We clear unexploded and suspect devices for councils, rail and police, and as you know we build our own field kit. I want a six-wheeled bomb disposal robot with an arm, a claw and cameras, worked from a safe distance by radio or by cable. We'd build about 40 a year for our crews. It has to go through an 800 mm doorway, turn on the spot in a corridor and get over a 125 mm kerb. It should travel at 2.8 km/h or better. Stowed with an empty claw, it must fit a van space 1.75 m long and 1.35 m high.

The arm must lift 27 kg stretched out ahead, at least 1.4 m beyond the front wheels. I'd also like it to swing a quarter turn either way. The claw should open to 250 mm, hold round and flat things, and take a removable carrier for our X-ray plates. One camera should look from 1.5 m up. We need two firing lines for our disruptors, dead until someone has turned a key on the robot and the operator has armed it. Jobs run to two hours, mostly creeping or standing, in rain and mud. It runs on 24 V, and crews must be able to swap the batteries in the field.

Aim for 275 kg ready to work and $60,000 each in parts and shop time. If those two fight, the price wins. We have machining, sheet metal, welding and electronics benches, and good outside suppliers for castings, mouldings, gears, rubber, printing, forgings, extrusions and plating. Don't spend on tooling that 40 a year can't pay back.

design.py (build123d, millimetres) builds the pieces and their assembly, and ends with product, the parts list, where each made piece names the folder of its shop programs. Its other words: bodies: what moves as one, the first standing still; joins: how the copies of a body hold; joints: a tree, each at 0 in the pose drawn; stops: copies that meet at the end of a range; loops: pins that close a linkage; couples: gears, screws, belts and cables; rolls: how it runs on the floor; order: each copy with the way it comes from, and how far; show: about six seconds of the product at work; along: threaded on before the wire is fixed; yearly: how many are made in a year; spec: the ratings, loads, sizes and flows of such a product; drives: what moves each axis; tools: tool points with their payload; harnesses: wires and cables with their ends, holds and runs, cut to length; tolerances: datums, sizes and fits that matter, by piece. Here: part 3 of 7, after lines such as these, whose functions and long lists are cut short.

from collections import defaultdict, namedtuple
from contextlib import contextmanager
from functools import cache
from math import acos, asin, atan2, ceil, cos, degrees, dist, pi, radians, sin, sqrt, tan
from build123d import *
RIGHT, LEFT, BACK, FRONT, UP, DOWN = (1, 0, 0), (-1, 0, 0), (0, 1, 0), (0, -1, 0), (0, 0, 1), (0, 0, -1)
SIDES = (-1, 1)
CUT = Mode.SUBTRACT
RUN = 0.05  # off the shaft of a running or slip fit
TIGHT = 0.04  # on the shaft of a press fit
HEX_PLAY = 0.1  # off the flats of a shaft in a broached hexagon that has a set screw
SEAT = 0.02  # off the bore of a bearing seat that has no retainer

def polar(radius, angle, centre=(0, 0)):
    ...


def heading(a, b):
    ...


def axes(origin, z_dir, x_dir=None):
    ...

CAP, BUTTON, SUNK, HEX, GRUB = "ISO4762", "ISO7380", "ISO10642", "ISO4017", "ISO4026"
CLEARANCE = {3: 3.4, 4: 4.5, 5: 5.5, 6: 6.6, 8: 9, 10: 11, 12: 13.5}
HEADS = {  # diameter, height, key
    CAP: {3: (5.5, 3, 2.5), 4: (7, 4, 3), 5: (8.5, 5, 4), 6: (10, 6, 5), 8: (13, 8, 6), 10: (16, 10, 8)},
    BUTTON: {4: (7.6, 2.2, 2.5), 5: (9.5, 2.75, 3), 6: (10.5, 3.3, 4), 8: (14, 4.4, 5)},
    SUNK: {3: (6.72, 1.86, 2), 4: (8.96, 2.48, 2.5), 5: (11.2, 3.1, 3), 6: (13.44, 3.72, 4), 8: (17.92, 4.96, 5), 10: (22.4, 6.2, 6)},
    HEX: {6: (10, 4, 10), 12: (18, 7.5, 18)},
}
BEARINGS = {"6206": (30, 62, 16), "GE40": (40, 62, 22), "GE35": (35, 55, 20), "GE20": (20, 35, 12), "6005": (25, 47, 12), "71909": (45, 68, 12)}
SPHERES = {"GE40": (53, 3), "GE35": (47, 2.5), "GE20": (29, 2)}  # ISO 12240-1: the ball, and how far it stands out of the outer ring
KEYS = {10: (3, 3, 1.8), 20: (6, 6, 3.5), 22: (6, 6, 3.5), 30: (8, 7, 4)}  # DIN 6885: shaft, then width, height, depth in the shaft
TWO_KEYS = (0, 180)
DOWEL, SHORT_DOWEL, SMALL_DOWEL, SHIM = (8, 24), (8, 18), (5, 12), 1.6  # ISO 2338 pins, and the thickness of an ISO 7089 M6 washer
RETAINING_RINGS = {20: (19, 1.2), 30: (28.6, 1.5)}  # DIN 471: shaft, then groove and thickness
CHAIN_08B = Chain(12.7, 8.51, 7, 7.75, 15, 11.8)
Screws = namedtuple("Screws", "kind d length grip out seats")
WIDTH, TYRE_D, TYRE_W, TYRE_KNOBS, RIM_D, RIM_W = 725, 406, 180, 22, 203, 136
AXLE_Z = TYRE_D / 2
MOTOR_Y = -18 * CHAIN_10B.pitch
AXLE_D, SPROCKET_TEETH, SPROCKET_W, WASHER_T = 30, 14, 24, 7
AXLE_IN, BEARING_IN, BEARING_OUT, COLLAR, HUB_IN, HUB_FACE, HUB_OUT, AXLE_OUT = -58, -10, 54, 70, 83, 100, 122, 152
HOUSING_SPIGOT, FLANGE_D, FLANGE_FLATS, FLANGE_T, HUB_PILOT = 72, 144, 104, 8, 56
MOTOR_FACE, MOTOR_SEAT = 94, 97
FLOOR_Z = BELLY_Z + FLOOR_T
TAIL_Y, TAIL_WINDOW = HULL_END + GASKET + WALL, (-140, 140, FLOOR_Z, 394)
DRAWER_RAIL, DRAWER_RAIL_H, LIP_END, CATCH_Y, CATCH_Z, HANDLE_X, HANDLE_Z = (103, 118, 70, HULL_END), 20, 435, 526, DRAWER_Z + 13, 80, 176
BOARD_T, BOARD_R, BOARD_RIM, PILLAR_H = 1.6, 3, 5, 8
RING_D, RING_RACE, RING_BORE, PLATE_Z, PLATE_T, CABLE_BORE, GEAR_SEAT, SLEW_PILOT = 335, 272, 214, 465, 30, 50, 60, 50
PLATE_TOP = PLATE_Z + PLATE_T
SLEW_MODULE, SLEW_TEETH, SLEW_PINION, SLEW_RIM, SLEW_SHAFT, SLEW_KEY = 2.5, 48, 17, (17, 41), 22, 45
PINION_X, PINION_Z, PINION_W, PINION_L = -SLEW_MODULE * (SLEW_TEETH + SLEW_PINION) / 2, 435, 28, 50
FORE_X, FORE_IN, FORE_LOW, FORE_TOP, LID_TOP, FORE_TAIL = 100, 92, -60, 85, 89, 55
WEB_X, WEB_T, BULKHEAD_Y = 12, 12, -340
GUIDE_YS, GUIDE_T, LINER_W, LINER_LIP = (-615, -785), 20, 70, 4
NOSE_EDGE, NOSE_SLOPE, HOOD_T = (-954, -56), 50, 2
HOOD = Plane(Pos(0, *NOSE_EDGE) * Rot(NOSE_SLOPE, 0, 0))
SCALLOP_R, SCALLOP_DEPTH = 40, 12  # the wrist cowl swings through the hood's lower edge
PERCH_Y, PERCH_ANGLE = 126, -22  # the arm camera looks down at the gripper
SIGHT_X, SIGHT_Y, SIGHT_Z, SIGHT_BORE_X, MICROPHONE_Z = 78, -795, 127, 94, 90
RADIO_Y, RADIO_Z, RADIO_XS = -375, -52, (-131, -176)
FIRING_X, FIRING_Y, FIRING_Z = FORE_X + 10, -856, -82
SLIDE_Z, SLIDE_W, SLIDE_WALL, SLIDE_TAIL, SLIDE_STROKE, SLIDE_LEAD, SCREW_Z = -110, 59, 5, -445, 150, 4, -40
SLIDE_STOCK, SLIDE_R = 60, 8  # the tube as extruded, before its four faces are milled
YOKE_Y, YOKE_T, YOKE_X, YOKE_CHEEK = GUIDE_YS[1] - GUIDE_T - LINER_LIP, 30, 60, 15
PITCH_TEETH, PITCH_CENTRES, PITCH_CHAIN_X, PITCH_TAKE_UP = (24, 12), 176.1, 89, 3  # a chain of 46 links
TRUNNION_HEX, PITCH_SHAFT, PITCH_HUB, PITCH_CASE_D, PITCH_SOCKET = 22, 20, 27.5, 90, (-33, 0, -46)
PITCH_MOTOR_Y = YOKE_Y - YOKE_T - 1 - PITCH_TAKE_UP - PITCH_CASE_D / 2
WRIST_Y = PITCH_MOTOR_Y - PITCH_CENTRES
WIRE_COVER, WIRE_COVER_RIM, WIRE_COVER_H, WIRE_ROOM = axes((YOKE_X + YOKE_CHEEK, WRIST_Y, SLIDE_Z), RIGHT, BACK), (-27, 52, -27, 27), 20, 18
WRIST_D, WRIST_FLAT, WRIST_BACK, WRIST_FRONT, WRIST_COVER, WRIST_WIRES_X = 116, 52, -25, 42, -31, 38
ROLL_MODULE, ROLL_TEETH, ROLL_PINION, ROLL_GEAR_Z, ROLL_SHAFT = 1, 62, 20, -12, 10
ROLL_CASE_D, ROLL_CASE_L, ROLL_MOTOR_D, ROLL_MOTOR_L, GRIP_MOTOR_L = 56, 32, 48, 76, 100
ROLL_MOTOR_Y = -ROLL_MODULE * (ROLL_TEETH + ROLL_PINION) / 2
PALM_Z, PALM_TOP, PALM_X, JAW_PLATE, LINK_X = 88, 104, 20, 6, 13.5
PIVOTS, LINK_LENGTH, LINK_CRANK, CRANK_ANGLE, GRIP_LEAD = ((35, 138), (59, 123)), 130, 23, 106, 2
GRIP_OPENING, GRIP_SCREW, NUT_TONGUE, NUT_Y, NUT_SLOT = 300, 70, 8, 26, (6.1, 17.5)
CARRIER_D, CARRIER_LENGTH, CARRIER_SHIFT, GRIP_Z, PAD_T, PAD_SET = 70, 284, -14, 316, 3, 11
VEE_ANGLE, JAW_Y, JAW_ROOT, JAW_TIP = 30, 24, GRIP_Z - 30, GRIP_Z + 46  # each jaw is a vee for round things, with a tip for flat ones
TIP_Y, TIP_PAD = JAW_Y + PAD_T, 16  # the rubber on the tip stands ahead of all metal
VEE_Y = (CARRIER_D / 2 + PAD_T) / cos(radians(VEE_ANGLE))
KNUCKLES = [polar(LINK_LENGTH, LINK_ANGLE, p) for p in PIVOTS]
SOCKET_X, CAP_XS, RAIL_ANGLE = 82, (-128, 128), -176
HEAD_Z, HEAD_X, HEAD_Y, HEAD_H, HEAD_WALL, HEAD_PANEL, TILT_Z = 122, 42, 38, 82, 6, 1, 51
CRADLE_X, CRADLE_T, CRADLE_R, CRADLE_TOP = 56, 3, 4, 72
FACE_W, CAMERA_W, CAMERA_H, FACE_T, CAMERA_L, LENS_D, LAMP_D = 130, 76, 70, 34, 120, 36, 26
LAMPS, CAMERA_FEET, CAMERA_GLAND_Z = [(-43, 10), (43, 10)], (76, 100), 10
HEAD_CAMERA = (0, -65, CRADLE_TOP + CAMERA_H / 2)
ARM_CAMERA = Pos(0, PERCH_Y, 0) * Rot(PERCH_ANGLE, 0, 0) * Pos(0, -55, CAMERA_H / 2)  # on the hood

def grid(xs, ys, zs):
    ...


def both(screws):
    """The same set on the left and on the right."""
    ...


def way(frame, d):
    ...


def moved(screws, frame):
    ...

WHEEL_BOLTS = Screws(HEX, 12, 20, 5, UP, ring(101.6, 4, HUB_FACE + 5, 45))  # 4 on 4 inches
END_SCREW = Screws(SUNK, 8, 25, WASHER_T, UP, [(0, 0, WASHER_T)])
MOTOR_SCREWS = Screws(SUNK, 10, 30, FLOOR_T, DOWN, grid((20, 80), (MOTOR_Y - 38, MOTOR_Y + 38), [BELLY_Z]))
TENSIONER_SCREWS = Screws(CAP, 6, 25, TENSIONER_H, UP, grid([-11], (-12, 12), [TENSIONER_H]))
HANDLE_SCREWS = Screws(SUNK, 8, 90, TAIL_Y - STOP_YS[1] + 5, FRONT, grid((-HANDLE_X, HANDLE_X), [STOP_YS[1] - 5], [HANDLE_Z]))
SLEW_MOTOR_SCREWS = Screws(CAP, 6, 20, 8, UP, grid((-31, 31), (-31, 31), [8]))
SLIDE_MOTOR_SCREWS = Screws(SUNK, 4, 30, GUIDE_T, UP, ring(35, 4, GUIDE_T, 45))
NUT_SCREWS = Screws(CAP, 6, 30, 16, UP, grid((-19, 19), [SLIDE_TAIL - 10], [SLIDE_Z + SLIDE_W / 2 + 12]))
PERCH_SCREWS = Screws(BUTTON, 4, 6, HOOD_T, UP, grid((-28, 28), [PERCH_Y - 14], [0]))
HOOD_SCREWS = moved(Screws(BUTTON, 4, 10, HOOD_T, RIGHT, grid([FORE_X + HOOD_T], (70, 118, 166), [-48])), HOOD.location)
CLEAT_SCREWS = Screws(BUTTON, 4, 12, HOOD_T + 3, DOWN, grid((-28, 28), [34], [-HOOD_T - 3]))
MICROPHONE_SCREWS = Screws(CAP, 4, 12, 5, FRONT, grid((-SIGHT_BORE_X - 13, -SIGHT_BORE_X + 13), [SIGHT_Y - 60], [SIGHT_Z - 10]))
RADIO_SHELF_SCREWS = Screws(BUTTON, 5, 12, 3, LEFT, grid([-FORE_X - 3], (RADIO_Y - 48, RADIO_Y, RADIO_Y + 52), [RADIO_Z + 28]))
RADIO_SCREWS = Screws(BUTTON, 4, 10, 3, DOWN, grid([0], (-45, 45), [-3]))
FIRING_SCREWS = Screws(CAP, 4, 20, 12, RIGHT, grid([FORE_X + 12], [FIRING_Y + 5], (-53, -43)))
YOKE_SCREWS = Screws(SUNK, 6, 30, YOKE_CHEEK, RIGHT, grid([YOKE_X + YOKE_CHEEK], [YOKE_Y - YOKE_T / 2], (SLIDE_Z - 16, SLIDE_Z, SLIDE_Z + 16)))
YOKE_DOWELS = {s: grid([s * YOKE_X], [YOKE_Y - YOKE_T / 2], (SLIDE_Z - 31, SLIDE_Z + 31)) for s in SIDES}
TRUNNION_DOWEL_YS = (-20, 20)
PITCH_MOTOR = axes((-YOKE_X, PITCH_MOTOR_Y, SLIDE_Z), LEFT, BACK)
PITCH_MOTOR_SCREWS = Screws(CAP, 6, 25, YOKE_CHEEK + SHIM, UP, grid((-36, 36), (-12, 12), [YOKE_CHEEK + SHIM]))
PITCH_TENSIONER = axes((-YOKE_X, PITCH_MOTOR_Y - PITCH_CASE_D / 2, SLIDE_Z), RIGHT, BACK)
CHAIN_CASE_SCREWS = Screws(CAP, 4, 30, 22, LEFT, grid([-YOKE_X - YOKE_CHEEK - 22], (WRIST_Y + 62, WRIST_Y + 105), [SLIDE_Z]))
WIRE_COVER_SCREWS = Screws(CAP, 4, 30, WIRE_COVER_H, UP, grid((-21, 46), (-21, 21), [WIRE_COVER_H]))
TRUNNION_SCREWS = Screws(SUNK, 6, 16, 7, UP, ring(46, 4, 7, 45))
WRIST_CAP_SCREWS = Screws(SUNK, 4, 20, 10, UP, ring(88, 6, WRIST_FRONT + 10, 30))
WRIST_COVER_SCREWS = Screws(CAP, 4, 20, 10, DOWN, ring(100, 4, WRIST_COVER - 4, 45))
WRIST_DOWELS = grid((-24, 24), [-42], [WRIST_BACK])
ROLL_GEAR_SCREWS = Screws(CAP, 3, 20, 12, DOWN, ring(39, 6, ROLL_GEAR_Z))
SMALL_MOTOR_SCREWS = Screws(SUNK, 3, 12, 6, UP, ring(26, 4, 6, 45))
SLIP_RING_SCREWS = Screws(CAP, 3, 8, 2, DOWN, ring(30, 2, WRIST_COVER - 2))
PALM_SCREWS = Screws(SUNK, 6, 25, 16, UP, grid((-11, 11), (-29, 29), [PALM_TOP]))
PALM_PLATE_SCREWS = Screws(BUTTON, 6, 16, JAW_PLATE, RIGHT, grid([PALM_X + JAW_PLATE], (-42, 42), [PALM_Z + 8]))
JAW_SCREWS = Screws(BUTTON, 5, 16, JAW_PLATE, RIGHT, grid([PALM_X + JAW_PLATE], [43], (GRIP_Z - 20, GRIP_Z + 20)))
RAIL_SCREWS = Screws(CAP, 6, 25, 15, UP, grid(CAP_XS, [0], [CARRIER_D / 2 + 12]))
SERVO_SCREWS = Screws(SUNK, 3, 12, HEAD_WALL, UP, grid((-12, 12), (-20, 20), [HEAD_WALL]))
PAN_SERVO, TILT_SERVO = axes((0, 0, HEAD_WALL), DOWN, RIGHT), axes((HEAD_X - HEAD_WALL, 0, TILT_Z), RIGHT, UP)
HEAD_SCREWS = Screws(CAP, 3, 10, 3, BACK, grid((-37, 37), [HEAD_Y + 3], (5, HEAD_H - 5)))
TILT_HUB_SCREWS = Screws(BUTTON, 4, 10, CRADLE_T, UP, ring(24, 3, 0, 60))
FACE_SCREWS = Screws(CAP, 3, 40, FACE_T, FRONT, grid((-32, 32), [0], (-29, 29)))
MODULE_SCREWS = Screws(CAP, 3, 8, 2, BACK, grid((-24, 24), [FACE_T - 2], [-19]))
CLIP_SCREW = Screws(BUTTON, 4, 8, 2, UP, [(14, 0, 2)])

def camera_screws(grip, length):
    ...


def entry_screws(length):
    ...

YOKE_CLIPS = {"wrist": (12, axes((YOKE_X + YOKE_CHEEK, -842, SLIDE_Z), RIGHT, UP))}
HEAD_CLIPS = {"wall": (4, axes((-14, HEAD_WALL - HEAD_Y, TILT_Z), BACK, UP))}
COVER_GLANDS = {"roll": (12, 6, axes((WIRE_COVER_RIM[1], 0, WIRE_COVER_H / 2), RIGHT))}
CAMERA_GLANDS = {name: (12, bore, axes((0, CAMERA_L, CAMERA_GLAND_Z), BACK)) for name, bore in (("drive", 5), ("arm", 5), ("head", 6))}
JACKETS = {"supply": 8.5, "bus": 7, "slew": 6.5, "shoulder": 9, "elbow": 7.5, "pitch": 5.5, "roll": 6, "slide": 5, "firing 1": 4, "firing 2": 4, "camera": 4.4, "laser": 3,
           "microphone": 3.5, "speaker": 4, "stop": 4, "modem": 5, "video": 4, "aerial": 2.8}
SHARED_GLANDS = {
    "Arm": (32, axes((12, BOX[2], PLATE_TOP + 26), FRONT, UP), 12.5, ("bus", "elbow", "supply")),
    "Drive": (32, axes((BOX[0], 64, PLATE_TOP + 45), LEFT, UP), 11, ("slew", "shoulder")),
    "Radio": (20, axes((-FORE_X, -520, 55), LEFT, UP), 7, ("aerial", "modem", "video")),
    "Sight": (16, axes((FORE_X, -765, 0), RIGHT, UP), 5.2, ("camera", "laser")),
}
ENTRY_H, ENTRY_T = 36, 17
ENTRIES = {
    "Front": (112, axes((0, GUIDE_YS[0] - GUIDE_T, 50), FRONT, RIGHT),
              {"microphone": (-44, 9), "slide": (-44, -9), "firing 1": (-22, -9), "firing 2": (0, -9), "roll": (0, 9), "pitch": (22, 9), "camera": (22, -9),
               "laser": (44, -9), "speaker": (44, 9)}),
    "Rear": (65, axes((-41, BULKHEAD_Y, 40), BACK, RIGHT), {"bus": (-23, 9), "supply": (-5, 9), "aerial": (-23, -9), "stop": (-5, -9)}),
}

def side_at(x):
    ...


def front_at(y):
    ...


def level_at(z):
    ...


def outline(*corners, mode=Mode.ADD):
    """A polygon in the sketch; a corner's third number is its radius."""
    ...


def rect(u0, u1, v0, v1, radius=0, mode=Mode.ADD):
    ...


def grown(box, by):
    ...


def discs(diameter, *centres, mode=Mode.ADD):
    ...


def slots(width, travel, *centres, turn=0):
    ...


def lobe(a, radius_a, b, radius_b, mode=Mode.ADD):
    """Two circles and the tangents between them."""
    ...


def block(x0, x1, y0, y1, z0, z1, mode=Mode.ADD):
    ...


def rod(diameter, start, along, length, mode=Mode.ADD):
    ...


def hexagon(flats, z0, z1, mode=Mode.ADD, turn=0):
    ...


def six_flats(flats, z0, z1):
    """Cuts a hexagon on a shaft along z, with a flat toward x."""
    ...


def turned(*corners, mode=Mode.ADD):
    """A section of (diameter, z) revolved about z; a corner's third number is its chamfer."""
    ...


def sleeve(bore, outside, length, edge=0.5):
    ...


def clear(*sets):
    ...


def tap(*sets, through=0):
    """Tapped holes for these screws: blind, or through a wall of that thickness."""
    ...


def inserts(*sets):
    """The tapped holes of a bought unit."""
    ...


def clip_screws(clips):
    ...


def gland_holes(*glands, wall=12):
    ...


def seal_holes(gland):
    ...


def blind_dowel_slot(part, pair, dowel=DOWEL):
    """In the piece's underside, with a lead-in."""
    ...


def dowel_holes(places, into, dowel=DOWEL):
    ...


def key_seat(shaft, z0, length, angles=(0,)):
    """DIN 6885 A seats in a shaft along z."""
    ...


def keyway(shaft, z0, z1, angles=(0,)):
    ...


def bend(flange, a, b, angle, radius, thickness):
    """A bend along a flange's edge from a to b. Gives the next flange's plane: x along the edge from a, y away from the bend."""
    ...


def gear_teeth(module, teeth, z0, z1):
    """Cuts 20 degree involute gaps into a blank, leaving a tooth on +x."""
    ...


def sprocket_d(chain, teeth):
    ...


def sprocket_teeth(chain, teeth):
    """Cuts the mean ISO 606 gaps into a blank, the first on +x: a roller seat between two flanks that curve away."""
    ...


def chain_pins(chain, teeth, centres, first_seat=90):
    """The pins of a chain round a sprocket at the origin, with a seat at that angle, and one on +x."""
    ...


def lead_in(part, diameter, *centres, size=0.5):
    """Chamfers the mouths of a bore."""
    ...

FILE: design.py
def make_hood():
    """y runs up the slope, and z = 0 is the outside of the middle panel. A bevel and a skirt follow on each side."""
    t, r, half, length, panel = HOOD_T, 2, 70, 183, level_at(-HOOD_T)
    bevel = (FORE_X - half - r) * sqrt(2)
    with BuildPart() as part:
        with BuildSketch(panel):
            outline((0, 0), (half, 0), (half, length), (CAMERA_W / 2 + 1, length), (CAMERA_W / 2 + 1, PERCH_Y - 1, 1), (0, PERCH_Y - 1))
            discs(2 * SCALLOP_R, (0, SCALLOP_DEPTH - SCALLOP_R), mode=CUT)
        extrude(amount=t)
        facet = bend(panel, (half, length), (half, 0), -45, r, t)
        with BuildSketch(facet):
            outline((0, 0), (length, 0), (length - 4, 22, 20), (length - 26, bevel), (-24, bevel))
            with Locations((82, bevel / 2)):
                SlotOverall(55, 11, mode=CUT)
        extrude(amount=t)
        with BuildSketch(bend(facet, (-24, bevel), (length - 26, bevel), -45, r, t)):
            outline((0, 0), (length - 2, 0), (length - 26, 28, 5), (0, 28, 5))
        extrude(amount=t)
        clear(moved(HOOD_SCREWS, HOOD.location.inverse()), CLEAT_SCREWS, PERCH_SCREWS)
        mirror(about=Plane.YZ)
    return part.part


def make_hood_cleat():
    with BuildPart() as part:
        with BuildSketch():
            rect(-40, 40, 28, 40, 3)
        extrude(amount=8)
        tap(CLEAT_SCREWS, through=8)
    return part.part


ARM_CAMERA_SCREWS = moved(camera_screws(3, 12), ARM_CAMERA)


def make_camera_perch():
    """Under the hood's slope, and drawn in its frame"""
    t, r, foot, lean = 3, 4, level_at(-HOOD_T - 3), radians(-PERCH_ANGLE)
    knee = PERCH_Y + HOOD_T / tan(lean) - (r + t) * tan(lean / 2)
    with BuildPart() as part:
        with BuildSketch(foot):
            outline((-36, 25, 5), (36, 25, 5), (36, knee), (-36, knee))
        extrude(amount=t)
        with BuildSketch(bend(foot, (-36, knee), (36, knee), PERCH_ANGLE, r, t)):
            outline((0, 0), (72, 0), (72, 52, 5), (0, 52, 5))
        extrude(amount=t)
        clear(ARM_CAMERA_SCREWS, CLEAT_SCREWS)
        tap(PERCH_SCREWS, through=t)
    return part.part


def make_sight_stem():
    return sleeve(CLEARANCE[8], 20, SIGHT_Z - 18 - LID_TOP)


def sight_frame(side):
    return Pos(side * SIGHT_BORE_X, SIGHT_Y, SIGHT_Z) * Rot(0, 90 - 90 * side, 0)


def make_sight_mount():
    """About its bore; the left one is turned over."""
    with BuildPart() as part:
        with BuildSketch(front_at(15)):
            outline((-25, -18, 2), (19, -18, 8), (19, 18, 8), (-25, 18, 2))
            discs(16, mode=CUT)
        extrude(amount=70)
        rod(CLEARANCE[8], (SIGHT_X - SIGHT_BORE_X, 0, -18), UP, 36, CUT)
        rod(5, (0, -25, 0), UP, 18, CUT)
        tap(moved(MICROPHONE_SCREWS, sight_frame(-1).inverse()))
    return part.part


def make_microphone_bracket():
    with BuildPart() as part:
        with BuildSketch(front_at(SIGHT_Y - 55)):
            x = -SIGHT_BORE_X
            outline((x - 19, SIGHT_Z - 3, 4), (x - 19, MICROPHONE_Z - 14, 16), (x + 19, MICROPHONE_Z - 14, 16), (x + 19, SIGHT_Z - 3, 4))
            discs(12, (x, MICROPHONE_Z), mode=CUT)
        extrude(amount=5)
        clear(MICROPHONE_SCREWS)
    return part.part


def make_firing_bracket():
    with BuildPart() as part:
        with BuildSketch(front_at(FIRING_Y + 10)):
            outline((FORE_X, -37), (FORE_X, FIRING_Z - 11, 8), (FIRING_X + 11, FIRING_Z - 11, 8), (FIRING_X + 11, FIRING_Z + 10, 5), (FORE_X + 12, FORE_LOW), (FORE_X + 12, -37))
            discs(12, (FIRING_X, FIRING_Z), mode=CUT)  # M12 x 1.5
        extrude(amount=10)
        clear(FIRING_SCREWS)
    return part.part


def make_radio_shelf():
    t, r, base, y0, y1 = 3, 4, level_at(RADIO_Z - 3), RADIO_Y - 72, RADIO_Y + 68
    root = -FORE_X - t - r
    with BuildPart() as part:
        with BuildSketch(base):
            outline((root, y0), (root, y1), (-200, y1, 10), (-200, y0, 10))
        extrude(amount=t)
        for high, low in ((y1, BULKHEAD_Y + 4), (BULKHEAD_Y - 16, y0)):  # two ears, clear of the bulkhead's screw
            with BuildSketch(bend(base, (root, high), (root, low), 90, r, t)):
                outline((0, 0), (high - low, 0), (high - low, 36, 6), (0, 36, 6))
            extrude(amount=t)
        clear(RADIO_SHELF_SCREWS, *[moved(RADIO_SCREWS, Pos(x, RADIO_Y, RADIO_Z)) for x in RADIO_XS])
    return part.part


# ---------------------------------------------------------------- Slide and wrist yoke
def slide_section(y):
    return Plane((0, y, SLIDE_Z), RIGHT, FRONT)


def make_slide_tube():
    with BuildPart() as part:
        with BuildSketch(slide_section(SLIDE_TAIL)):
            RectangleRounded(SLIDE_STOCK, SLIDE_STOCK, SLIDE_R)
            RectangleRounded(SLIDE_STOCK - 2 * SLIDE_WALL, SLIDE_STOCK - 2 * SLIDE_WALL, SLIDE_R - SLIDE_WALL, mode=CUT)
            Rectangle(SLIDE_W, SLIDE_W, mode=Mode.INTERSECT)
        extrude(amount=SLIDE_TAIL - YOKE_Y + YOKE_T - 6)
        clear(NUT_SCREWS)
    return part.part


def make_slide_plug():
    with BuildPart() as part:
        with BuildSketch(slide_section(SLIDE_TAIL)):
            half = SLIDE_STOCK / 2 - SLIDE_WALL
            rect(0.8 - half, half - 0.8, 1.6 - half, half, 3)
        extrude(amount=20)
        tap(NUT_SCREWS)
    return part.part


def make_slide_nut():
    foot = SLIDE_Z + SLIDE_W / 2
    with BuildPart() as part:
        with BuildSketch(front_at(SLIDE_TAIL)):
            outline((-26, foot), (26, foot), (26, foot + 12), (10, foot + 12, 3.5), (13, SCREW_Z + 14, 10), (-13, SCREW_Z + 14, 10), (-10, foot + 12, 3.5), (-26, foot + 12))
            discs(16, (0, SCREW_Z), mode=CUT)  # Tr16 x 4
        extrude(amount=20)
        clear(NUT_SCREWS)
    return part.part


def make_yoke_block():
    with BuildPart() as part:
        with BuildSketch(slide_section(YOKE_Y)):
            Rectangle(2 * YOKE_X, 80)
            RectangleRounded(SLIDE_W + 0.2, SLIDE_W + 0.2, 6.1, mode=CUT)
        extrude(amount=YOKE_T)
        tap(*both(YOKE_SCREWS))
        for s in SIDES:
            dowel_holes(YOKE_DOWELS[s], (-s, 0, 0))
    return part.part


def chain_case_outline(less=0):
    lobe((WRIST_Y, SLIDE_Z), 59 - less, (PITCH_MOTOR_Y + 21, SLIDE_Z), 33 - less)


def yoke_cheek(side):
    """The left one is also the back of the chain case, and the pitch motor slides in its slots."""
    _, seat, width = BEARINGS["6005"]
    axis = (side * YOKE_X, WRIST_Y, SLIDE_Z)
    with BuildPart(mode=Mode.PRIVATE) as part:
        with BuildSketch(side_at(side * YOKE_X)):
            rect(WRIST_Y, YOKE_Y - 1, SLIDE_Z - 40, SLIDE_Z + 40)
            if side < 0:
                chain_case_outline()
                slots(37, PITCH_TAKE_UP, (PITCH_MOTOR_Y + PITCH_TAKE_UP / 2, SLIDE_Z))
                slots(CLEARANCE[6], PITCH_TAKE_UP, *[(y + PITCH_TAKE_UP / 2, z) for _, y, z in moved(PITCH_MOTOR_SCREWS, PITCH_MOTOR).seats])
            else:
                discs(80, axis[1:])
                discs(26, (PITCH_MOTOR_Y + PITCH_SOCKET[0], SLIDE_Z), mode=CUT)  # passes the pitch motor's plug
            discs(seat - 6, axis[1:], mode=CUT)
            discs(DOWEL[0], *[p[1:] for p in YOKE_DOWELS[side]], mode=CUT)
        extrude(amount=side * YOKE_CHEEK)
        rod(seat - SEAT, axis, (side, 0, 0), width, CUT)
        lead_in(part, seat - SEAT, axis)
        clear(*both(YOKE_SCREWS))
    return part.part


def make_left_yoke_cheek():
    with BuildPart() as part:
        add(yoke_cheek(-1))
        tap(CHAIN_CASE_SCREWS, moved(TENSIONER_SCREWS, PITCH_TENSIONER), through=YOKE_CHEEK)
    return part.part


def make_right_yoke_cheek():
    with BuildPart() as part:
        add(yoke_cheek(1))
        tap(*clip_screws(YOKE_CLIPS))
        tap(moved(WIRE_COVER_SCREWS, WIRE_COVER), through=YOKE_CHEEK)
    return part.part


def make_wire_cover():
    """It shuts the idle trunnion's bore. The cable's jacket ends inside its gland, and the bare cores twist with the wrist"""
    with BuildPart() as part:
        with BuildSketch():
            rect(*WIRE_COVER_RIM, 6)
        extrude(amount=WIRE_COVER_H)
        with BuildSketch():
            rect(*grown(WIRE_COVER_RIM, -9), 10)
        extrude(amount=WIRE_ROOM, mode=CUT)
        gland_holes(*COVER_GLANDS.values())
        clear(WIRE_COVER_SCREWS)
    return part.part


def pitch_sprocket(teeth, hub, length):
    tip, tooth = sprocket_d(CHAIN_08B, teeth), CHAIN_08B.tooth
    with BuildPart(mode=Mode.PRIVATE) as part:
        turned((0, 0), (tip, 0, 1), (tip, tooth, 1), (hub, tooth), (hub, length, 0.5), (0, length))
        sprocket_teeth(CHAIN_08B, teeth)
        rod(4, (0, 0, 10), LEFT, hub / 2, CUT)
    return part.part


def make_wrist_sprocket():
    with BuildPart() as part:
        add(pitch_sprocket(PITCH_TEETH[0], 38, 15))
        hexagon(TRUNNION_HEX, 0, 15, CUT, 30)
    return part.part


def make_wrist_pinion():
    with BuildPart() as part:
        add(pitch_sprocket(PITCH_TEETH[1], 34, PITCH_HUB))
        rod(PITCH_SHAFT, (0, 0, 0), UP, PITCH_HUB, CUT)
        lead_in(part, PITCH_SHAFT, (0, 0, 0), (0, 0, PITCH_HUB))
        keyway(PITCH_SHAFT, 0, PITCH_HUB, TWO_KEYS)
    return part.part


def make_chain_case():
    face = -YOKE_X - YOKE_CHEEK
    with BuildPart() as part:
        with BuildSketch(side_at(face)):
            chain_case_outline()
        extrude(amount=-22)
        fillet(part.faces().sort_by(Axis.X)[0].edges(), 3)
        with BuildSketch(side_at(face)):
            chain_case_outline(2.5)
            discs(12, *[p[1:] for p in CHAIN_CASE_SCREWS.seats], mode=CUT)
        extrude(amount=-19.5, mode=CUT)
        clear(CHAIN_CASE_SCREWS)
    return part.part


# ---------------------------------------------------------------- Wrist
def trunnion_frame(side):
    return axes((side * WRIST_FLAT, 0, 0), (side, 0, 0), UP)

def make_wrist_housing():
    seat = BEARINGS["71909"][1]
    with BuildPart() as part:
        with BuildSketch(level_at(WRIST_BACK)):
            discs(WRIST_D)
            Rectangle(2 * WRIST_FLAT, WRIST_D, mode=Mode.INTERSECT)
            discs(seat - 6, mode=CUT)
        extrude(amount=WRIST_FRONT - WRIST_BACK)
        with BuildSketch(level_at(WRIST_BACK)):  # gear chamber
            discs(76)
            discs(27, (0, ROLL_MOTOR_Y))
            with Locations((34, 0)):
                SlotOverall(24, 14)  # wire way
        extrude(amount=31, mode=CUT)
        rod(seat, (0, 0, WRIST_FRONT), DOWN, 24, CUT)
        lead_in(part, seat, (0, 0, WRIST_FRONT))
        for s in SIDES:
            rod(20, (s * WRIST_FLAT, 0, 0), (-s, 0, 0), 3, CUT)
        rod(11, (WRIST_FLAT, 0, 0), LEFT, 14, CUT)
        blind_dowel_slot(part, WRIST_DOWELS, SMALL_DOWEL)
        dowel_holes(WRIST_DOWELS[1:], UP, SMALL_DOWEL)
        dowel_holes(grid([-WRIST_FLAT], TRUNNION_DOWEL_YS, [0]), RIGHT)
        tap(WRIST_CAP_SCREWS, WRIST_COVER_SCREWS, *[moved(TRUNNION_SCREWS, trunnion_frame(s)) for s in SIDES])
    return part.part


def trunnion(length):
    with BuildPart(mode=Mode.PRIVATE) as part:
        turned((11, -2.5, 1), (20 - RUN, -2.5, 0.5), (20 - RUN, 0), (62, 0), (62, 7, 0.5), (31, 7), (31, 8), (25, 8), (25, length, 1), (11, length, 1.5))
        clear(TRUNNION_SCREWS)
    return part.part


def make_idle_trunnion():
    return trunnion(24)


def make_drive_trunnion():
    with BuildPart() as part:
        add(trunnion(PITCH_CHAIN_X - WRIST_FLAT + 3))
        six_flats(TRUNNION_HEX - HEX_PLAY, PITCH_CHAIN_X - WRIST_FLAT - 15, PITCH_CHAIN_X)
        for y in TRUNNION_DOWEL_YS:
            rod(SHORT_DOWEL[0], (0, y, 0), UP, TRUNNION_SCREWS.grip, CUT)
    return part.part


def make_wrist_cap():
    z = WRIST_FRONT
    with BuildPart() as part:
        turned((62, z), (2 * WRIST_FLAT, z), (2 * WRIST_FLAT, z + 10, 2.5), (68, z + 10, 0.5), (68, z + 2), (62, z + 2))
        clear(WRIST_CAP_SCREWS)
    return part.part


ROLL_MOTOR = Pos(0, ROLL_MOTOR_Y, WRIST_COVER)


def wrist_outline():
    discs(WRIST_D)
    Rectangle(2 * WRIST_FLAT - 1, WRIST_D, mode=Mode.INTERSECT)
    discs(ROLL_CASE_D + 6, (0, ROLL_MOTOR_Y))


def make_wrist_cover():
    with BuildPart() as part:
        with BuildSketch(level_at(WRIST_COVER)):
            wrist_outline()
            discs(16, (0, ROLL_MOTOR_Y), mode=CUT)
            discs(13, mode=CUT)
            discs(9, (WRIST_WIRES_X, 0), mode=CUT)
            discs(SMALL_DOWEL[0], *WRIST_DOWELS, mode=CUT)
        extrude(amount=WRIST_BACK - WRIST_COVER)
        clear(WRIST_COVER_SCREWS, moved(SMALL_MOTOR_SCREWS, ROLL_MOTOR))
        tap(SLIP_RING_SCREWS, through=6)
    return part.part


def make_wrist_cowl():
    """Over the roll motor, the slip ring and their wires"""
    with BuildPart() as part:
        with BuildSketch(level_at(WRIST_COVER)):
            wrist_outline()
        extrude(amount=-4)
        for wall, mode in ((0, Mode.ADD), (2, CUT)):
            with BuildSketch(level_at(WRIST_COVER)):
                rect(wall - 49, 49 - wall, wall - 24, 24 - wall, 20 - wall)
                discs(ROLL_CASE_D + 6 - 2 * wall, (0, ROLL_MOTOR_Y))
            extrude(amount=wall - ROLL_CASE_L - 4, mode=mode)
            with BuildSketch(level_at(WRIST_COVER)):
                discs(ROLL_MOTOR_D + 6 - 2 * wall, (0, ROLL_MOTOR_Y))
            extrude(amount=wall - ROLL_MOTOR_L - 3, mode=mode)
        clear(WRIST_COVER_SCREWS)
    return part.part


def make_roll_spindle():
    with BuildPart() as part:
        turned((33, 0.2, 0.3), (45, 0.2, 0.5), (45, WRIST_FRONT), (52, WRIST_FRONT, 0.5), (52, PALM_Z - 8), (78, PALM_Z - 8, 0.5), (78, PALM_Z, 1), (33, PALM_Z, 0.5))
        tap(ROLL_GEAR_SCREWS)
        tap(PALM_SCREWS, through=8)
    return part.part


def make_roll_gear():
    tip, hub = ROLL_MODULE * (ROLL_TEETH + 2), WRIST_FRONT - 24
    with BuildPart() as part:
        turned((33, ROLL_GEAR_Z), (tip, ROLL_GEAR_Z, 0.3), (tip, 0, 0.3), (52, 0), (52, hub), (45 + RUN, hub, 0.5), (45 + RUN, 0), (33, 0))
        gear_teeth(ROLL_MODULE, ROLL_TEETH, ROLL_GEAR_Z, 0)
        clear(ROLL_GEAR_SCREWS)
    return part.part


def make_slip_ring_driver():
    """A cup in the gear's bore that turns the slip ring's rotor."""
    with BuildPart() as part:
        turned((7.91, -23, 0.3), (32, -23, 0.5), (32, ROLL_GEAR_Z), (33.08, ROLL_GEAR_Z), (33.08, -4, 0.5), (28, -4), (28, -20), (7.91, -20))
    return part.part


def make_roll_pinion():
    tip = ROLL_MODULE * (ROLL_PINION + 2)
    with BuildPart() as part:
        turned((ROLL_SHAFT, -23, 0.3), (17, -23, 0.3), (17, ROLL_GEAR_Z - 1), (tip, ROLL_GEAR_Z - 1, 0.3), (tip, 1, 0.3), (ROLL_SHAFT, 1, 0.3))
        gear_teeth(ROLL_MODULE, ROLL_PINION, ROLL_GEAR_Z - 1, 1)
        keyway(ROLL_SHAFT, -23, 1)
        rod(4, (0, 0, -18), LEFT, 9, CUT)
    return part.part


# ---------------------------------------------------------------- Gripper
GRIP_MOTOR = Pos(0, 0, PALM_TOP - 6)


def make_palm():
    with BuildPart() as part:
        with BuildSketch(level_at(PALM_Z)):
            rect(-PALM_X, PALM_X, -50, 50, 2)
            discs(16, mode=CUT)
        extrude(amount=PALM_TOP - PALM_Z)
        rod(32.2, GRIP_MOTOR.position, DOWN, 10, CUT)
        clear(PALM_SCREWS, moved(SMALL_MOTOR_SCREWS, GRIP_MOTOR))
        tap(*both(PALM_PLATE_SCREWS))
    return part.part


def make_palm_plate():
    with BuildPart() as part:
        with BuildSketch(side_at(PALM_X)):
            outline((-50, PALM_Z, 3), (50, PALM_Z, 3), (74, 128, 10), (28, 164, 12), (-28, 164, 12), (-74, 128, 10))
            rect(*grown((-NUT_TONGUE / 2, NUT_TONGUE / 2, 112, 176), 0.15), 2, CUT)
            discs(8, *[(s * y, z) for s in SIDES for y, z in PIVOTS], mode=CUT)
        extrude(amount=JAW_PLATE)
        clear(PALM_PLATE_SCREWS)
    return part.part


def make_guide_link():
    with BuildPart() as part:
        with BuildSketch():
            lobe((0, 0), 9, (LINK_LENGTH, 0), 9)
            discs(11, (0, 0), (LINK_LENGTH, 0), mode=CUT)
        extrude(amount=JAW_PLATE)
    return part.part


def make_drive_link():
    crank = polar(LINK_CRANK, CRANK_ANGLE)
    with BuildPart() as part:
        with BuildSketch():
            lobe((0, 0), 10.5, (LINK_LENGTH, 0), 9)
            lobe((0, 0), 10.5, crank, 6.2)
            discs(11, (0, 0), (LINK_LENGTH, 0), mode=CUT)
            discs(5.97, crank, mode=CUT)
        extrude(amount=JAW_PLATE)
    return part.part


def make_link_bush():
    """Pressed into a pair of links, which it holds apart."""
    end = LINK_X + JAW_PLATE
    with BuildPart() as part:
        turned((8, -end, 0.3), (11 + TIGHT, -end, 0.4), (11 + TIGHT, -LINK_X), (14, -LINK_X), (14, LINK_X), (11 + TIGHT, LINK_X), (11 + TIGHT, end, 0.4), (8, end, 0.3))
    return part.part


CLIP_GROOVE = 2 * (PALM_X + JAW_PLATE) + 0.2


def make_link_pin():
    with BuildPart() as part:
        d, z = 8 - RUN, CLIP_GROOVE  # groove for DIN 6799 6
        turned((0, -2.5), (12, -2.5, 0.5), (12, 0), (d, 0), (d, z), (6, z), (6, z + 0.75), (d, z + 0.75), (d, z + 3, 0.5), (0, z + 3))
    return part.part


def make_grip_nut():
    """Its tongues run in the palm plates, so that a load on one jaw doesn't bend the screw"""
    x, end, y = LINK_X - 0.5, PALM_X + JAW_PLATE, NUT_TONGUE / 2
    half = [(x, -NUT_Y), (x, -y, 2.8), (end, -y), (end, y), (x, y, 2.8), (x, NUT_Y)]
    with BuildPart() as part:
        with BuildSketch(level_at(-10)):
            outline(*half, *[(-c[0], -c[1], *c[2:]) for c in half])
            discs(10, mode=CUT)  # Tr10 x 2
        extrude(amount=20)
        with Locations((0, -NUT_Y, 0), (0, NUT_Y, 0)):
            Box(2 * end, 2 * NUT_SLOT[1], NUT_SLOT[0], mode=CUT)
    return part.part


def vee_y(z):
    return VEE_Y - abs(z - GRIP_Z) * tan(radians(VEE_ANGLE))


# From the back of a jaw over its tip to its root
JAW_EDGE = [(62, GRIP_Z + 10, 40), (TIP_Y + 8, JAW_TIP, 5), (TIP_Y, JAW_TIP), (TIP_Y, GRIP_Z + (VEE_Y - TIP_Y) / tan(radians(VEE_ANGLE))), (VEE_Y, GRIP_Z, 6.5),
            (vee_y(JAW_ROOT), JAW_ROOT)]


def make_finger_plate():
    (y0, z0), (y1, z1) = KNUCKLES
    with BuildPart() as part:
        with BuildSketch(side_at(PALM_X)):
            outline((y0 - 10, z0 - 7, 10), (y1 + 4, z1 - 14, 10), (y1 + 14, z1 + 4, 10), *JAW_EDGE)
            discs(8, *KNUCKLES, mode=CUT)
        extrude(amount=JAW_PLATE)
        clear(JAW_SCREWS)
    return part.part


def make_jaw():
    with BuildPart() as part:
        with BuildSketch(side_at(-PALM_X)):
            outline((62, JAW_ROOT, 5), *JAW_EDGE)
        extrude(amount=2 * PALM_X)
        tap(*both(JAW_SCREWS))
    return part.part


def pad(start, end):
    with BuildPart() as part:
        with BuildSketch():
            rect(start, end, -PALM_X - JAW_PLATE, PALM_X + JAW_PLATE, 3)
        extrude(amount=PAD_T)
    return part.part


def make_jaw_pad():
    """x runs along a flank from the bottom of the vee."""
    return pad(4, 34)


def make_tip_pad():
    """x runs back from the jaw's tip."""
    return pad(0, TIP_PAD)


# ---------------------------------------------------------------- The tool carrier in the jaws
RAIL = Rot(RAIL_ANGLE, 0, 0)


def make_carrier_tube():
    with BuildPart() as part:
        with BuildSketch(side_at(3 - CARRIER_LENGTH / 2)):
            discs(CARRIER_D)
            discs(CARRIER_D - 6, mode=CUT)
        extrude(amount=CARRIER_LENGTH - 6)
        for s in SIDES:
            rod(20, (s * SOCKET_X, 0, 0), UP, CARRIER_D, CUT)
        clear(moved(RAIL_SCREWS, RAIL), moved(END_SCREWS, RAIL))
    return part.part


CARRIER_END = axes((CARRIER_LENGTH / 2 - 3, 0, 0), RIGHT, UP)
END_SCREWS = moved(Screws(BUTTON, 6, 12, 3, UP, grid(CAP_XS, [0], [CARRIER_D / 2])), Rot(90, 0, 0))  # a quarter turn from the rail


def make_carrier_cap():
    with BuildPart() as part:
        turned((0, -20), (CARRIER_D - 6.3, -20, 1), (CARRIER_D - 6.3, 0), (CARRIER_D - 0.5, 0), (CARRIER_D - 0.5, 3, 1.5), (0, 3))
        for turn in (0, 180):  # one cap suits both ends
            tap(moved(END_SCREWS, (Rot(0, 0, turn) * CARRIER_END).inverse()))
        tap(moved(RAIL_SCREWS, CARRIER_END.inverse()))
    return part.part


def make_carrier_rail():
    end, foot, grip = CARRIER_LENGTH / 2 - 3, CARRIER_D / 2, PALM_X + JAW_PLATE + 2
    with BuildPart() as part:
        with BuildSketch(front_at(7.5)):
            rect(-end, end, foot, foot + 12, 1)
            rect(-CARRIER_SHIFT - grip, grip - CARRIER_SHIFT, foot + 4, foot + 20, 1.5, CUT)  # clears the jaw
            discs(5.5, (end - 24, foot + 6), mode=CUT)
        extrude(amount=15)
        clear(RAIL_SCREWS)
    return part.part


def make_carrier_socket():
    with BuildPart() as part:
        turned((0, -6), (19.8, -6, 0.5), (19.8, 0), (32, 0), (32, 24, 1), (20, 24, 0.5), (20, 6), (0, 6))
    return part.part


def make_carrier_prong():
    with BuildPart() as part:
        turned((0, 8), (20.07, 8, 1), (20.07, 24), (28, 24), (28, 112), (34, 112), (34, 120, 2), (0, 120))
    return part.part


# ---------------------------------------------------------------- Camera head
def make_head_housing():
    with BuildPart() as part:
        with BuildSketch(front_at(HEAD_Y)):
            rect(-HEAD_X, HEAD_X, 0, HEAD_H, 5)
        extrude(amount=2 * HEAD_Y)
        with BuildSketch(front_at(HEAD_Y)):
            rect(*grown((-HEAD_X, HEAD_X, 0, HEAD_H), -HEAD_WALL), 9)
        extrude(amount=2 * HEAD_Y - HEAD_WALL, mode=CUT)
        with BuildSketch(front_at(HEAD_PANEL - HEAD_Y)):
            rect(12 - HEAD_X, HEAD_X - 12, HEAD_H / 2, HEAD_H - 8, 6)
        extrude(amount=HEAD_PANEL, mode=CUT)
        for servo in (PAN_SERVO, TILT_SERVO):
            rod(13, servo.position, way(servo, UP), HEAD_WALL, CUT)
            clear(moved(SERVO_SCREWS, servo))
        rod(14, (-HEAD_X, 0, TILT_Z), RIGHT, HEAD_WALL, CUT)
        tap(HEAD_SCREWS)
        tap(*clip_screws(HEAD_CLIPS), through=HEAD_WALL)
    return part.part


def make_head_cover():
    with BuildPart() as part:
        with BuildSketch(front_at(HEAD_Y + 3)):
            rect(-HEAD_X, HEAD_X, 0, HEAD_H, 5)
        extrude(amount=3)
        clear(HEAD_SCREWS)
    return part.part


def cradle_frame(side):
    return axes((side * CRADLE_X, 0, 0), (side, 0, 0), UP)


HEAD_CAMERA_SCREWS = moved(camera_screws(CRADLE_T, 12), Pos(HEAD_CAMERA))


def make_camera_cradle():
    t, r, top = CRADLE_T, CRADLE_R, level_at(CRADLE_TOP - CRADLE_T)
    half, drop = CRADLE_X - t - r, CRADLE_TOP - t - r
    with BuildPart() as part:
        with BuildSketch(top):
            outline((-half, -26), (half, -26), (half, 26), (half - 6, 26), (18, 48, 10), (-18, 48, 10), (6 - half, 26), (-half, 26))
        extrude(amount=t)
        for s in SIDES:
            with BuildSketch(bend(top, (s * half, s * 26), (s * half, -s * 26), -90, r, t)):
                outline((0, 0), (52, 0), (48, drop + 22, 20), (4, drop + 22, 20))
                discs(13, (26, drop), mode=CUT)
            extrude(amount=t)
        clear(HEAD_CAMERA_SCREWS, *[moved(TILT_HUB_SCREWS, cradle_frame(s)) for s in SIDES])
    return part.part


TILT_GAP = HEAD_X + 0.5 - CRADLE_X


def make_tilt_hub():
    """z = 0 on the outside of the cradle."""
    with BuildPart() as part:
        turned((10, TILT_GAP, 0.5), (34, TILT_GAP, 0.5), (34, -CRADLE_T, 0.5), (10, -CRADLE_T, 0.5))
        rod(4, (0, 0, -8), RIGHT, 17, CUT)
        tap(TILT_HUB_SCREWS, through=11)
    return part.part


def make_tilt_pin():
    """Hollow, for the wires of the head's motors."""
    with BuildPart() as part:
        turned((8, TILT_GAP - 8, 0.5), (12 - RUN, TILT_GAP - 8, 0.5), (12 - RUN, TILT_GAP), (34, TILT_GAP, 0.5), (34, -CRADLE_T, 0.5), (8, -CRADLE_T, 1.5))
        tap(TILT_HUB_SCREWS, through=11)
    return part.part


def make_camera_face():
    wing, chin, top = FACE_W / 2, CAMERA_W / 2, CAMERA_H / 2
    with BuildPart() as part:
        with BuildSketch(front_at(FACE_T)):
            outline((-chin, -top, 5), (chin, -top, 5), (chin, -12, 6.5), (wing, -12, 12), (wing, top, 12), (-wing, top, 12), (-wing, -12, 12), (-chin, -12, 6.5))
            discs(LENS_D - 6, mode=CUT)
        extrude(amount=FACE_T)
        chamfer(part.faces().sort_by(Axis.Y)[0].outer_wire().edges(), 2)
        with BuildSketch(front_at(FACE_T)):
            rect(-32, 32, -25, 25, 10)
        extrude(amount=4, mode=CUT)
        rod(LENS_D, (0, 0, 0), BACK, 4, CUT)
        for x, z in LAMPS:
            rod(LAMP_D, (x, 0, z), BACK, 24, CUT)
            rod(6.6, (0.65 * x, FACE_T, z), FRONT, 18, CUT)  # the lamp's contacts reach the camera's board
        clear(FACE_SCREWS)
        tap(MODULE_SCREWS)
    return part.part


JUMPER = (100, -5)


def make_camera_case():
    with BuildPart() as part:
        with BuildSketch(front_at(CAMERA_L)):
            RectangleRounded(CAMERA_W, CAMERA_H, 5)
        extrude(amount=CAMERA_L - FACE_T)
        with BuildSketch(front_at(CAMERA_L - 8)):
            rect(-32, 32, -27, 28, 10)
        extrude(amount=CAMERA_L, mode=CUT)
        gland_holes(CAMERA_GLANDS["head"])
        rod(9, (-CAMERA_W / 2, *JUMPER), RIGHT, 8, CUT)
        tap(FACE_SCREWS)
        tap(camera_screws(0, 8), through=8)
    return part.part


# ---------------------------------------------------------------- Bought: fasteners, bearings, seals, chains
@cache
def make_screw(kind, d, length):
    tip = min(0.12 * d, 0.6)
    with BuildPart() as part:
        if kind == GRUB:
            turned((0, 0), (d, 0), (d, -length, tip), (0, -length))
            hexagon(d / 2, -d / 2, 0, CUT)
            return part.part
        head, height, key = HEADS[kind][d]
        shank = [(d, -length, tip), (0, -length)]
        if kind == SUNK:
            turned((0, 0), (head, 0), (d, -height), *shank)
            hexagon(key, -0.7 * height, 0, CUT)
        elif kind == HEX:
            turned((0, 0), (d, 0), *shank)
            hexagon(key, 0, height)
        else:
            crown = [(head, height, 0.08 * d)] if kind == CAP else [(0.45 * head, height), (0.9 * head, 0.4 * height), (head, 0.15 * height)]
            turned((0, height), *crown, (head, 0), (d, 0), *shank)
            hexagon(key, 0.45 * height, height, CUT)
    return part.part


def make_nut(d, flats, height):
    with BuildPart() as part:
        hexagon(flats, 0, height)
        rod(d, (0, 0, 0), UP, height, CUT)
    return part.part


def make_lock_nut(d, flats, height, overall):
    with BuildPart() as part:
        hexagon(flats, 0, height)
        turned((0, height), (0.94 * flats, height), (0.8 * flats, overall), (0, overall))
        rod(d, (0, 0, 0), UP, overall, CUT)
    return part.part


def make_ring(bore, outside, width):
    with BuildPart() as part:
        turned((bore, 0), (outside, 0), (outside, width), (bore, width))
    return part.part


def make_inner_ring(number):
    bore, outside, width = BEARINGS[number]
    return sleeve(bore, bore + 0.32 * (outside - bore), width, 0.3)


def make_outer_ring(number):
    bore, outside, width = BEARINGS[number]
    shield, land = bore + 0.32 * (outside - bore) + 0.1, outside - 0.3 * (outside - bore)
    with BuildPart() as part:
        turned((shield, 0.3), (land, 0.3), (land, 0), (outside, 0, 0.3), (outside, width, 0.3), (land, width), (land, width - 0.3), (shield, width - 0.3))
    return part.part


def make_bearing_ball(number):
    (bore, outside, width), (ball, proud) = BEARINGS[number], SPHERES[number]
    with BuildPart() as part:
        turned((bore, -proud, 0.5), (outside, -proud), (outside, width + proud), (bore, width + proud, 0.5))
        with Locations((0, 0, width / 2)):
            Sphere(ball / 2, mode=Mode.INTERSECT)
    return part.part


def make_bearing_cup(number):
    bore, outside, width = BEARINGS[number]
    with BuildPart() as part:
        turned((bore, 0), (outside, 0, 0.5), (outside, width, 0.5), (bore, width))
        with Locations((0, 0, width / 2)):
            Sphere(SPHERES[number][0] / 2 + 0.1, mode=CUT)
    return part.part


def make_shaft_seal(bore, outside, width):
    with BuildPart() as part:
        turned((bore, 1), (bore + 3, 1), (bore + 4, width - 2), (outside - 4, width - 2), (outside - 4, 0), (outside, 0), (outside, width), (bore + 1, width), (bore, 3))
    return part.part


def make_retaining_ring(shaft):
    root, thickness = RETAINING_RINGS[shaft]
    with BuildPart() as part:
        with BuildSketch():
            discs(1.22 * root, (-0.5, 0))
            rect(0, 0.7 * root, -5, 5, 1.5)
            discs(root, mode=CUT)
            rect(0, root, -0.8, 0.8, mode=CUT)
        extrude(amount=thickness)
    return part.part


def make_e_clip():
    with BuildPart() as part:
        with BuildSketch():
            discs(12)
            discs(6, mode=CUT)
            rect(0, 7, -2.6, 2.6, mode=CUT)
        extrude(amount=0.7)
    return part.part


def make_key(shaft, length):
    """Its foot on x = 0, along z."""
    width, height, _ = KEYS[shaft]
    with BuildPart() as part:
        with BuildSketch(Plane.YZ):
            with Locations((0, length / 2)):
                SlotOverall(length, width, rotation=90)
        extrude(amount=height)
    return part.part


def make_dowel(d, length):
    with BuildPart() as part:
        turned((0, 0), (d, 0, 0.8), (d, length, 0.8), (0, length))
    return part.part


def make_insert():
    with BuildPart() as part:
        turned((5, 0), (6, 0), (6, -8), (5, -8))
    return part.part


def make_pillar():
    with BuildPart() as part:
        hexagon(5.5, 0, PILLAR_H)
        rod(3, (0, 0, 0), DOWN, 5)
        rod(3, (0, 0, PILLAR_H), DOWN, 6, CUT)
    return part.part


def make_eye_bolt():
    """DIN 580 M12, with x in the plane of its ring."""
    with BuildPart() as part:
        with Locations(Pos(0, 0, 26) * Rot(90, 0, 0)):
            Torus(21, 6)
        split(bisect_by=level_at(2))
        turned((0, -20.5), (12, -20.5, 0.6), (12, 0), (30, 0), (30, 4), (22, 10), (0, 10))
    return part.part


def make_drawer_handle():
    with BuildPart() as part:
        with BuildLine() as bow:
            FilletPolyline(*[(s * HANDLE_X, TAIL_Y + out, HANDLE_Z) for s, out in ((-1, 0), (-1, 48), (1, 48), (1, 0))], radius=25)
        with BuildSketch(Plane(bow.line @ 0, z_dir=BACK)):
            discs(20)
        sweep()
        inserts(HANDLE_SCREWS)
    return part.part


def make_drawer_catch():
    """An indexing plunger: z = 0 on the rail's outer face. Its pin rides on the tray's rim, pushed back by 2.5."""
    with BuildPart() as part:
        turned((0, -15.5), (4, -15.5, 0.3), (4, -15), (8, -15), (8, 0), (11, 0), (11, 3), (6, 3), (6, 7), (12, 9), (12, 13, 1), (0, 13))
    return part.part


def make_chain(chain, teeth, centres, first_seat=90):
    pins = chain_pins(chain, teeth, centres, first_seat)
    with BuildPart() as part:
        with BuildSketch(level_at(chain.inside / 2), level_at(-chain.outside / 2)):
            discs(chain.plate, *pins)
            with Locations(*[Pos(*a) * Rot(0, 0, heading(a, b)) for a, b in zip(pins, pins[1:] + pins[:1])]):
                Rectangle(chain.pitch, 0.72 * chain.plate, align=(Align.MIN, Align.CENTER))
        extrude(amount=(chain.outside - chain.inside) / 2)
        with Locations(*pins):
            Cylinder(chain.roller / 2, chain.inside)
    return part.part


def make_cable_clip(bore):
    with BuildPart() as part:
        with BuildSketch(front_at(5)):
            discs(bore + 4, (0, bore / 2 + 2))
            rect(0, 19, 0, 2)
            discs(bore, (0, bore / 2 + 2), mode=CUT)
        extrude(amount=10)
        clear(CLIP_SCREW)
    return part.part


def gland(d, *holes):
    flats, top = d + 3, 13 + 0.75 * d
    with BuildPart() as part:
        turned((0, -8), (d, -8), (d, 5.5), (1.12 * flats, 5.5), (1.12 * flats, top - 5), (0.8 * flats, top), (0, top))
        hexagon(flats, 0, 3.5)
        for bore, x, y in holes:
            rod(bore, (x, y, -8), UP, top + 8, CUT)
    return part.part


def make_gland(d, bore):
    return gland(d, (bore, 0, 0))


def make_shared_gland(name):
    return gland(SHARED_GLANDS[name][0], *[(JACKETS[cable], x, y) for cable, (x, y, _) in seal_holes(name).items()])


def make_cable_entry(name):
    length, _, cables = ENTRIES[name]
    with BuildPart() as part:
        with BuildSketch():
            RectangleRounded(length + 35, ENTRY_H + 22, 4)
            for cable, place in cables.items():
                discs(JACKETS[cable], place, mode=CUT)
        extrude(amount=ENTRY_T)
        clear(entry_screws(length))
    return part.part


def make_grommet(bore, hole, wall):
    """z = 0 on the outside of the wall; without a bore it is a blanking plug."""
    with BuildPart() as part:
        turned((bore, 2), (hole + 4, 2, 1), (hole + 4, 0), (hole, 0), (hole, -wall), (hole + 2, -wall), (hole, -wall - 2), (bore, -wall - 2))
    return part.part


def make_cable_bush():
    with BuildPart() as part:
        turned((8, 1.5, 1), (15.5, 1.5, 0.5), (15.5, 0), (13, 0), (13, -CRADLE_T), (8, -CRADLE_T))
    return part.part


# ---------------------------------------------------------------- Bought: wheels
def make_tyre():
    tread, half, bead, seat = TYRE_D / 2, TYRE_W / 2, RIM_W / 2, RIM_D / 2
    casing = [(seat, bead), (seat + 13, bead), (140, half + 1, 40), (tread - 20, half - 3, 30), (tread - 10, 30, 150)]
    lining = [(tread - 17, 30, 140), (tread - 26, half - 9, 24), (142, half - 5, 34), (seat + 15, bead - 8), (seat, bead - 8)]
    # Each row of knobs: its section, and its stagger in pitches
    rows = [([(tread - 13, -17), (tread, -16), (tread, 16), (tread - 13, 17)], 0)]
    for s in SIDES:
        rows.append(([(tread - 13, s * 22), (tread - 0.5, s * 23), (tread - 4, s * 53), (tread - 17, s * 54)], 0.5))
        rows.append(([(tread - 18, s * 56), (tread - 5, s * 57), (tread - 14, s * 78), (tread - 36, s * half), (tread - 50, s * half), (tread - 50, s * 85), (tread - 30, s * 77)], 0))
    with BuildPart() as part:
        with BuildSketch(Plane.XZ):
            section = lining + casing
            outline(*section, *[(c[0], -c[1], *c[2:]) for c in reversed(section)])
        revolve(axis=Axis.Z)
        step = 360 / TYRE_KNOBS
        with BuildPart(mode=Mode.PRIVATE) as knobs:
            for corners, stagger in rows:
                with BuildSketch(Plane.XZ.rotated((0, 0, (stagger - 0.3) * step))):
                    outline(*corners)
                revolve(axis=Axis.Z, revolution_arc=0.6 * step)
        with PolarLocations(0, TYRE_KNOBS):
            add(knobs.part)
    return part.part


def make_rim():
    """Two pressed halves, back to back."""
    bead = RIM_W / 2
    half = [(HUB_PILOT, 2.5), (150, 2.5), (176, 16), (RIM_D - 5, 36), (RIM_D - 5, bead + 2.5), (RIM_D + 20, bead + 2.5), (RIM_D + 25, bead + 6),
            (RIM_D + 28, bead + 4), (RIM_D + 22, bead), (RIM_D, bead), (RIM_D, 35), (180, 14), (156, 1)]
    with BuildPart() as part:
        turned(*half, *[(d, -z) for d, z in reversed(half)])
        rod(8, (92, 0, 24), (-0.5, 0, 0.85), 32)  # valve
        clear(moved(WHEEL_BOLTS, Pos(0, 0, -HUB_FACE - 2.5)))
    return part.part


# ---------------------------------------------------------------- Bought: drives
DRIVE_FEET = [moved(MOTOR_SCREWS, Rot(turn, 0, 0) * Pos(0, -MOTOR_Y, -AXLE_Z)) for turn in (0, 180)]


def make_drive_motor():
    """About its output, x from the middle of the hull; the left one lies on its other side."""
    half = AXLE_Z - FLOOR_Z
    with BuildPart() as part:
        with BuildSketch(side_at(6)):
            rect(-55, 55, -half, half, 8)
        extrude(amount=MOTOR_FACE - 6)
        rod(88, (50, -55, 0), FRONT, 145)
        rod(78, (50, -200, 0), FRONT, 28)  # brake
        rod(50, (50, -228, 0), FRONT, 16)  # encoder
        rod(38.1, (MOTOR_FACE, 0, 0), LEFT, 30, CUT)
        inserts(*DRIVE_FEET)
    return part.part


def output_shaft(journal, inside, collar, d, length, key=None, flat=False, end_screw=False):
    """A gearmotor's output: z = 0 on the face of its case."""
    with BuildPart() as part:
        turned((0, -inside), (journal, -inside), (journal, collar), (d - 0.02, collar), (d - 0.02, length, 0.5), (0, length))
        if key:
            key_seat(d, *key)
        if flat:
            block(d / 2 - 1, d, -d, d, collar + 1, length, CUT)
        if end_screw:
            inserts(moved(END_SCREW, Pos(0, 0, length + 0.5)))
    return part.part


DRIVE_END, SLEW_END = MOTOR_SEAT - MOTOR_FACE + 2 * SPROCKET_W, PLATE_TOP - PINION_Z


def make_drive_output():
    return output_shaft(38, 30, 3, AXLE_D, DRIVE_END - 0.5, key=(4, 45, TWO_KEYS), end_screw=True)


def make_slew_motor():
    with BuildPart() as part:
        with BuildSketch():
            RectangleRounded(78, 78, 8)
        extrude(amount=8)
        turned((0, -8), (SLEW_PILOT - RUN, -8, 1), (SLEW_PILOT - RUN, 0), (70, 0), (70, 58, 1), (66, 58), (66, 98), (70, 98), (70, 114, 3), (0, 114))
        rod(25.1, (0, 0, -8), UP, 28, CUT)
        clear(SLEW_MOTOR_SCREWS)
    return part.part


def make_slew_output():
    return output_shaft(25, 20, SLEW_END - PINION_L, SLEW_SHAFT, SLEW_END, key=(13, SLEW_KEY))


def round_motor(d, length, pilot, journal, screws):
    """A planetary gearmotor: z = 0 on its face, the body below."""
    with BuildPart() as part:
        turned((0, 2), (pilot - 0.2, 2), (pilot - 0.2, 0), (d, 0, 0.5), (d, -0.45 * length), (d - 2, -0.45 * length), (d - 2, -length, 1), (0, -length))
        rod(journal + 0.1, (0, 0, 2), DOWN, 14, CUT)
        inserts(screws)
    return part.part


def make_slide_motor():
    return round_motor(44, 135, 22, 17, SLIDE_MOTOR_SCREWS)


SLIDE_SCREW = SLIDE_TAIL - GUIDE_YS[0] + GUIDE_T + 3


def make_slide_screw():
    return output_shaft(17, 12, 4, 16, SLIDE_SCREW)
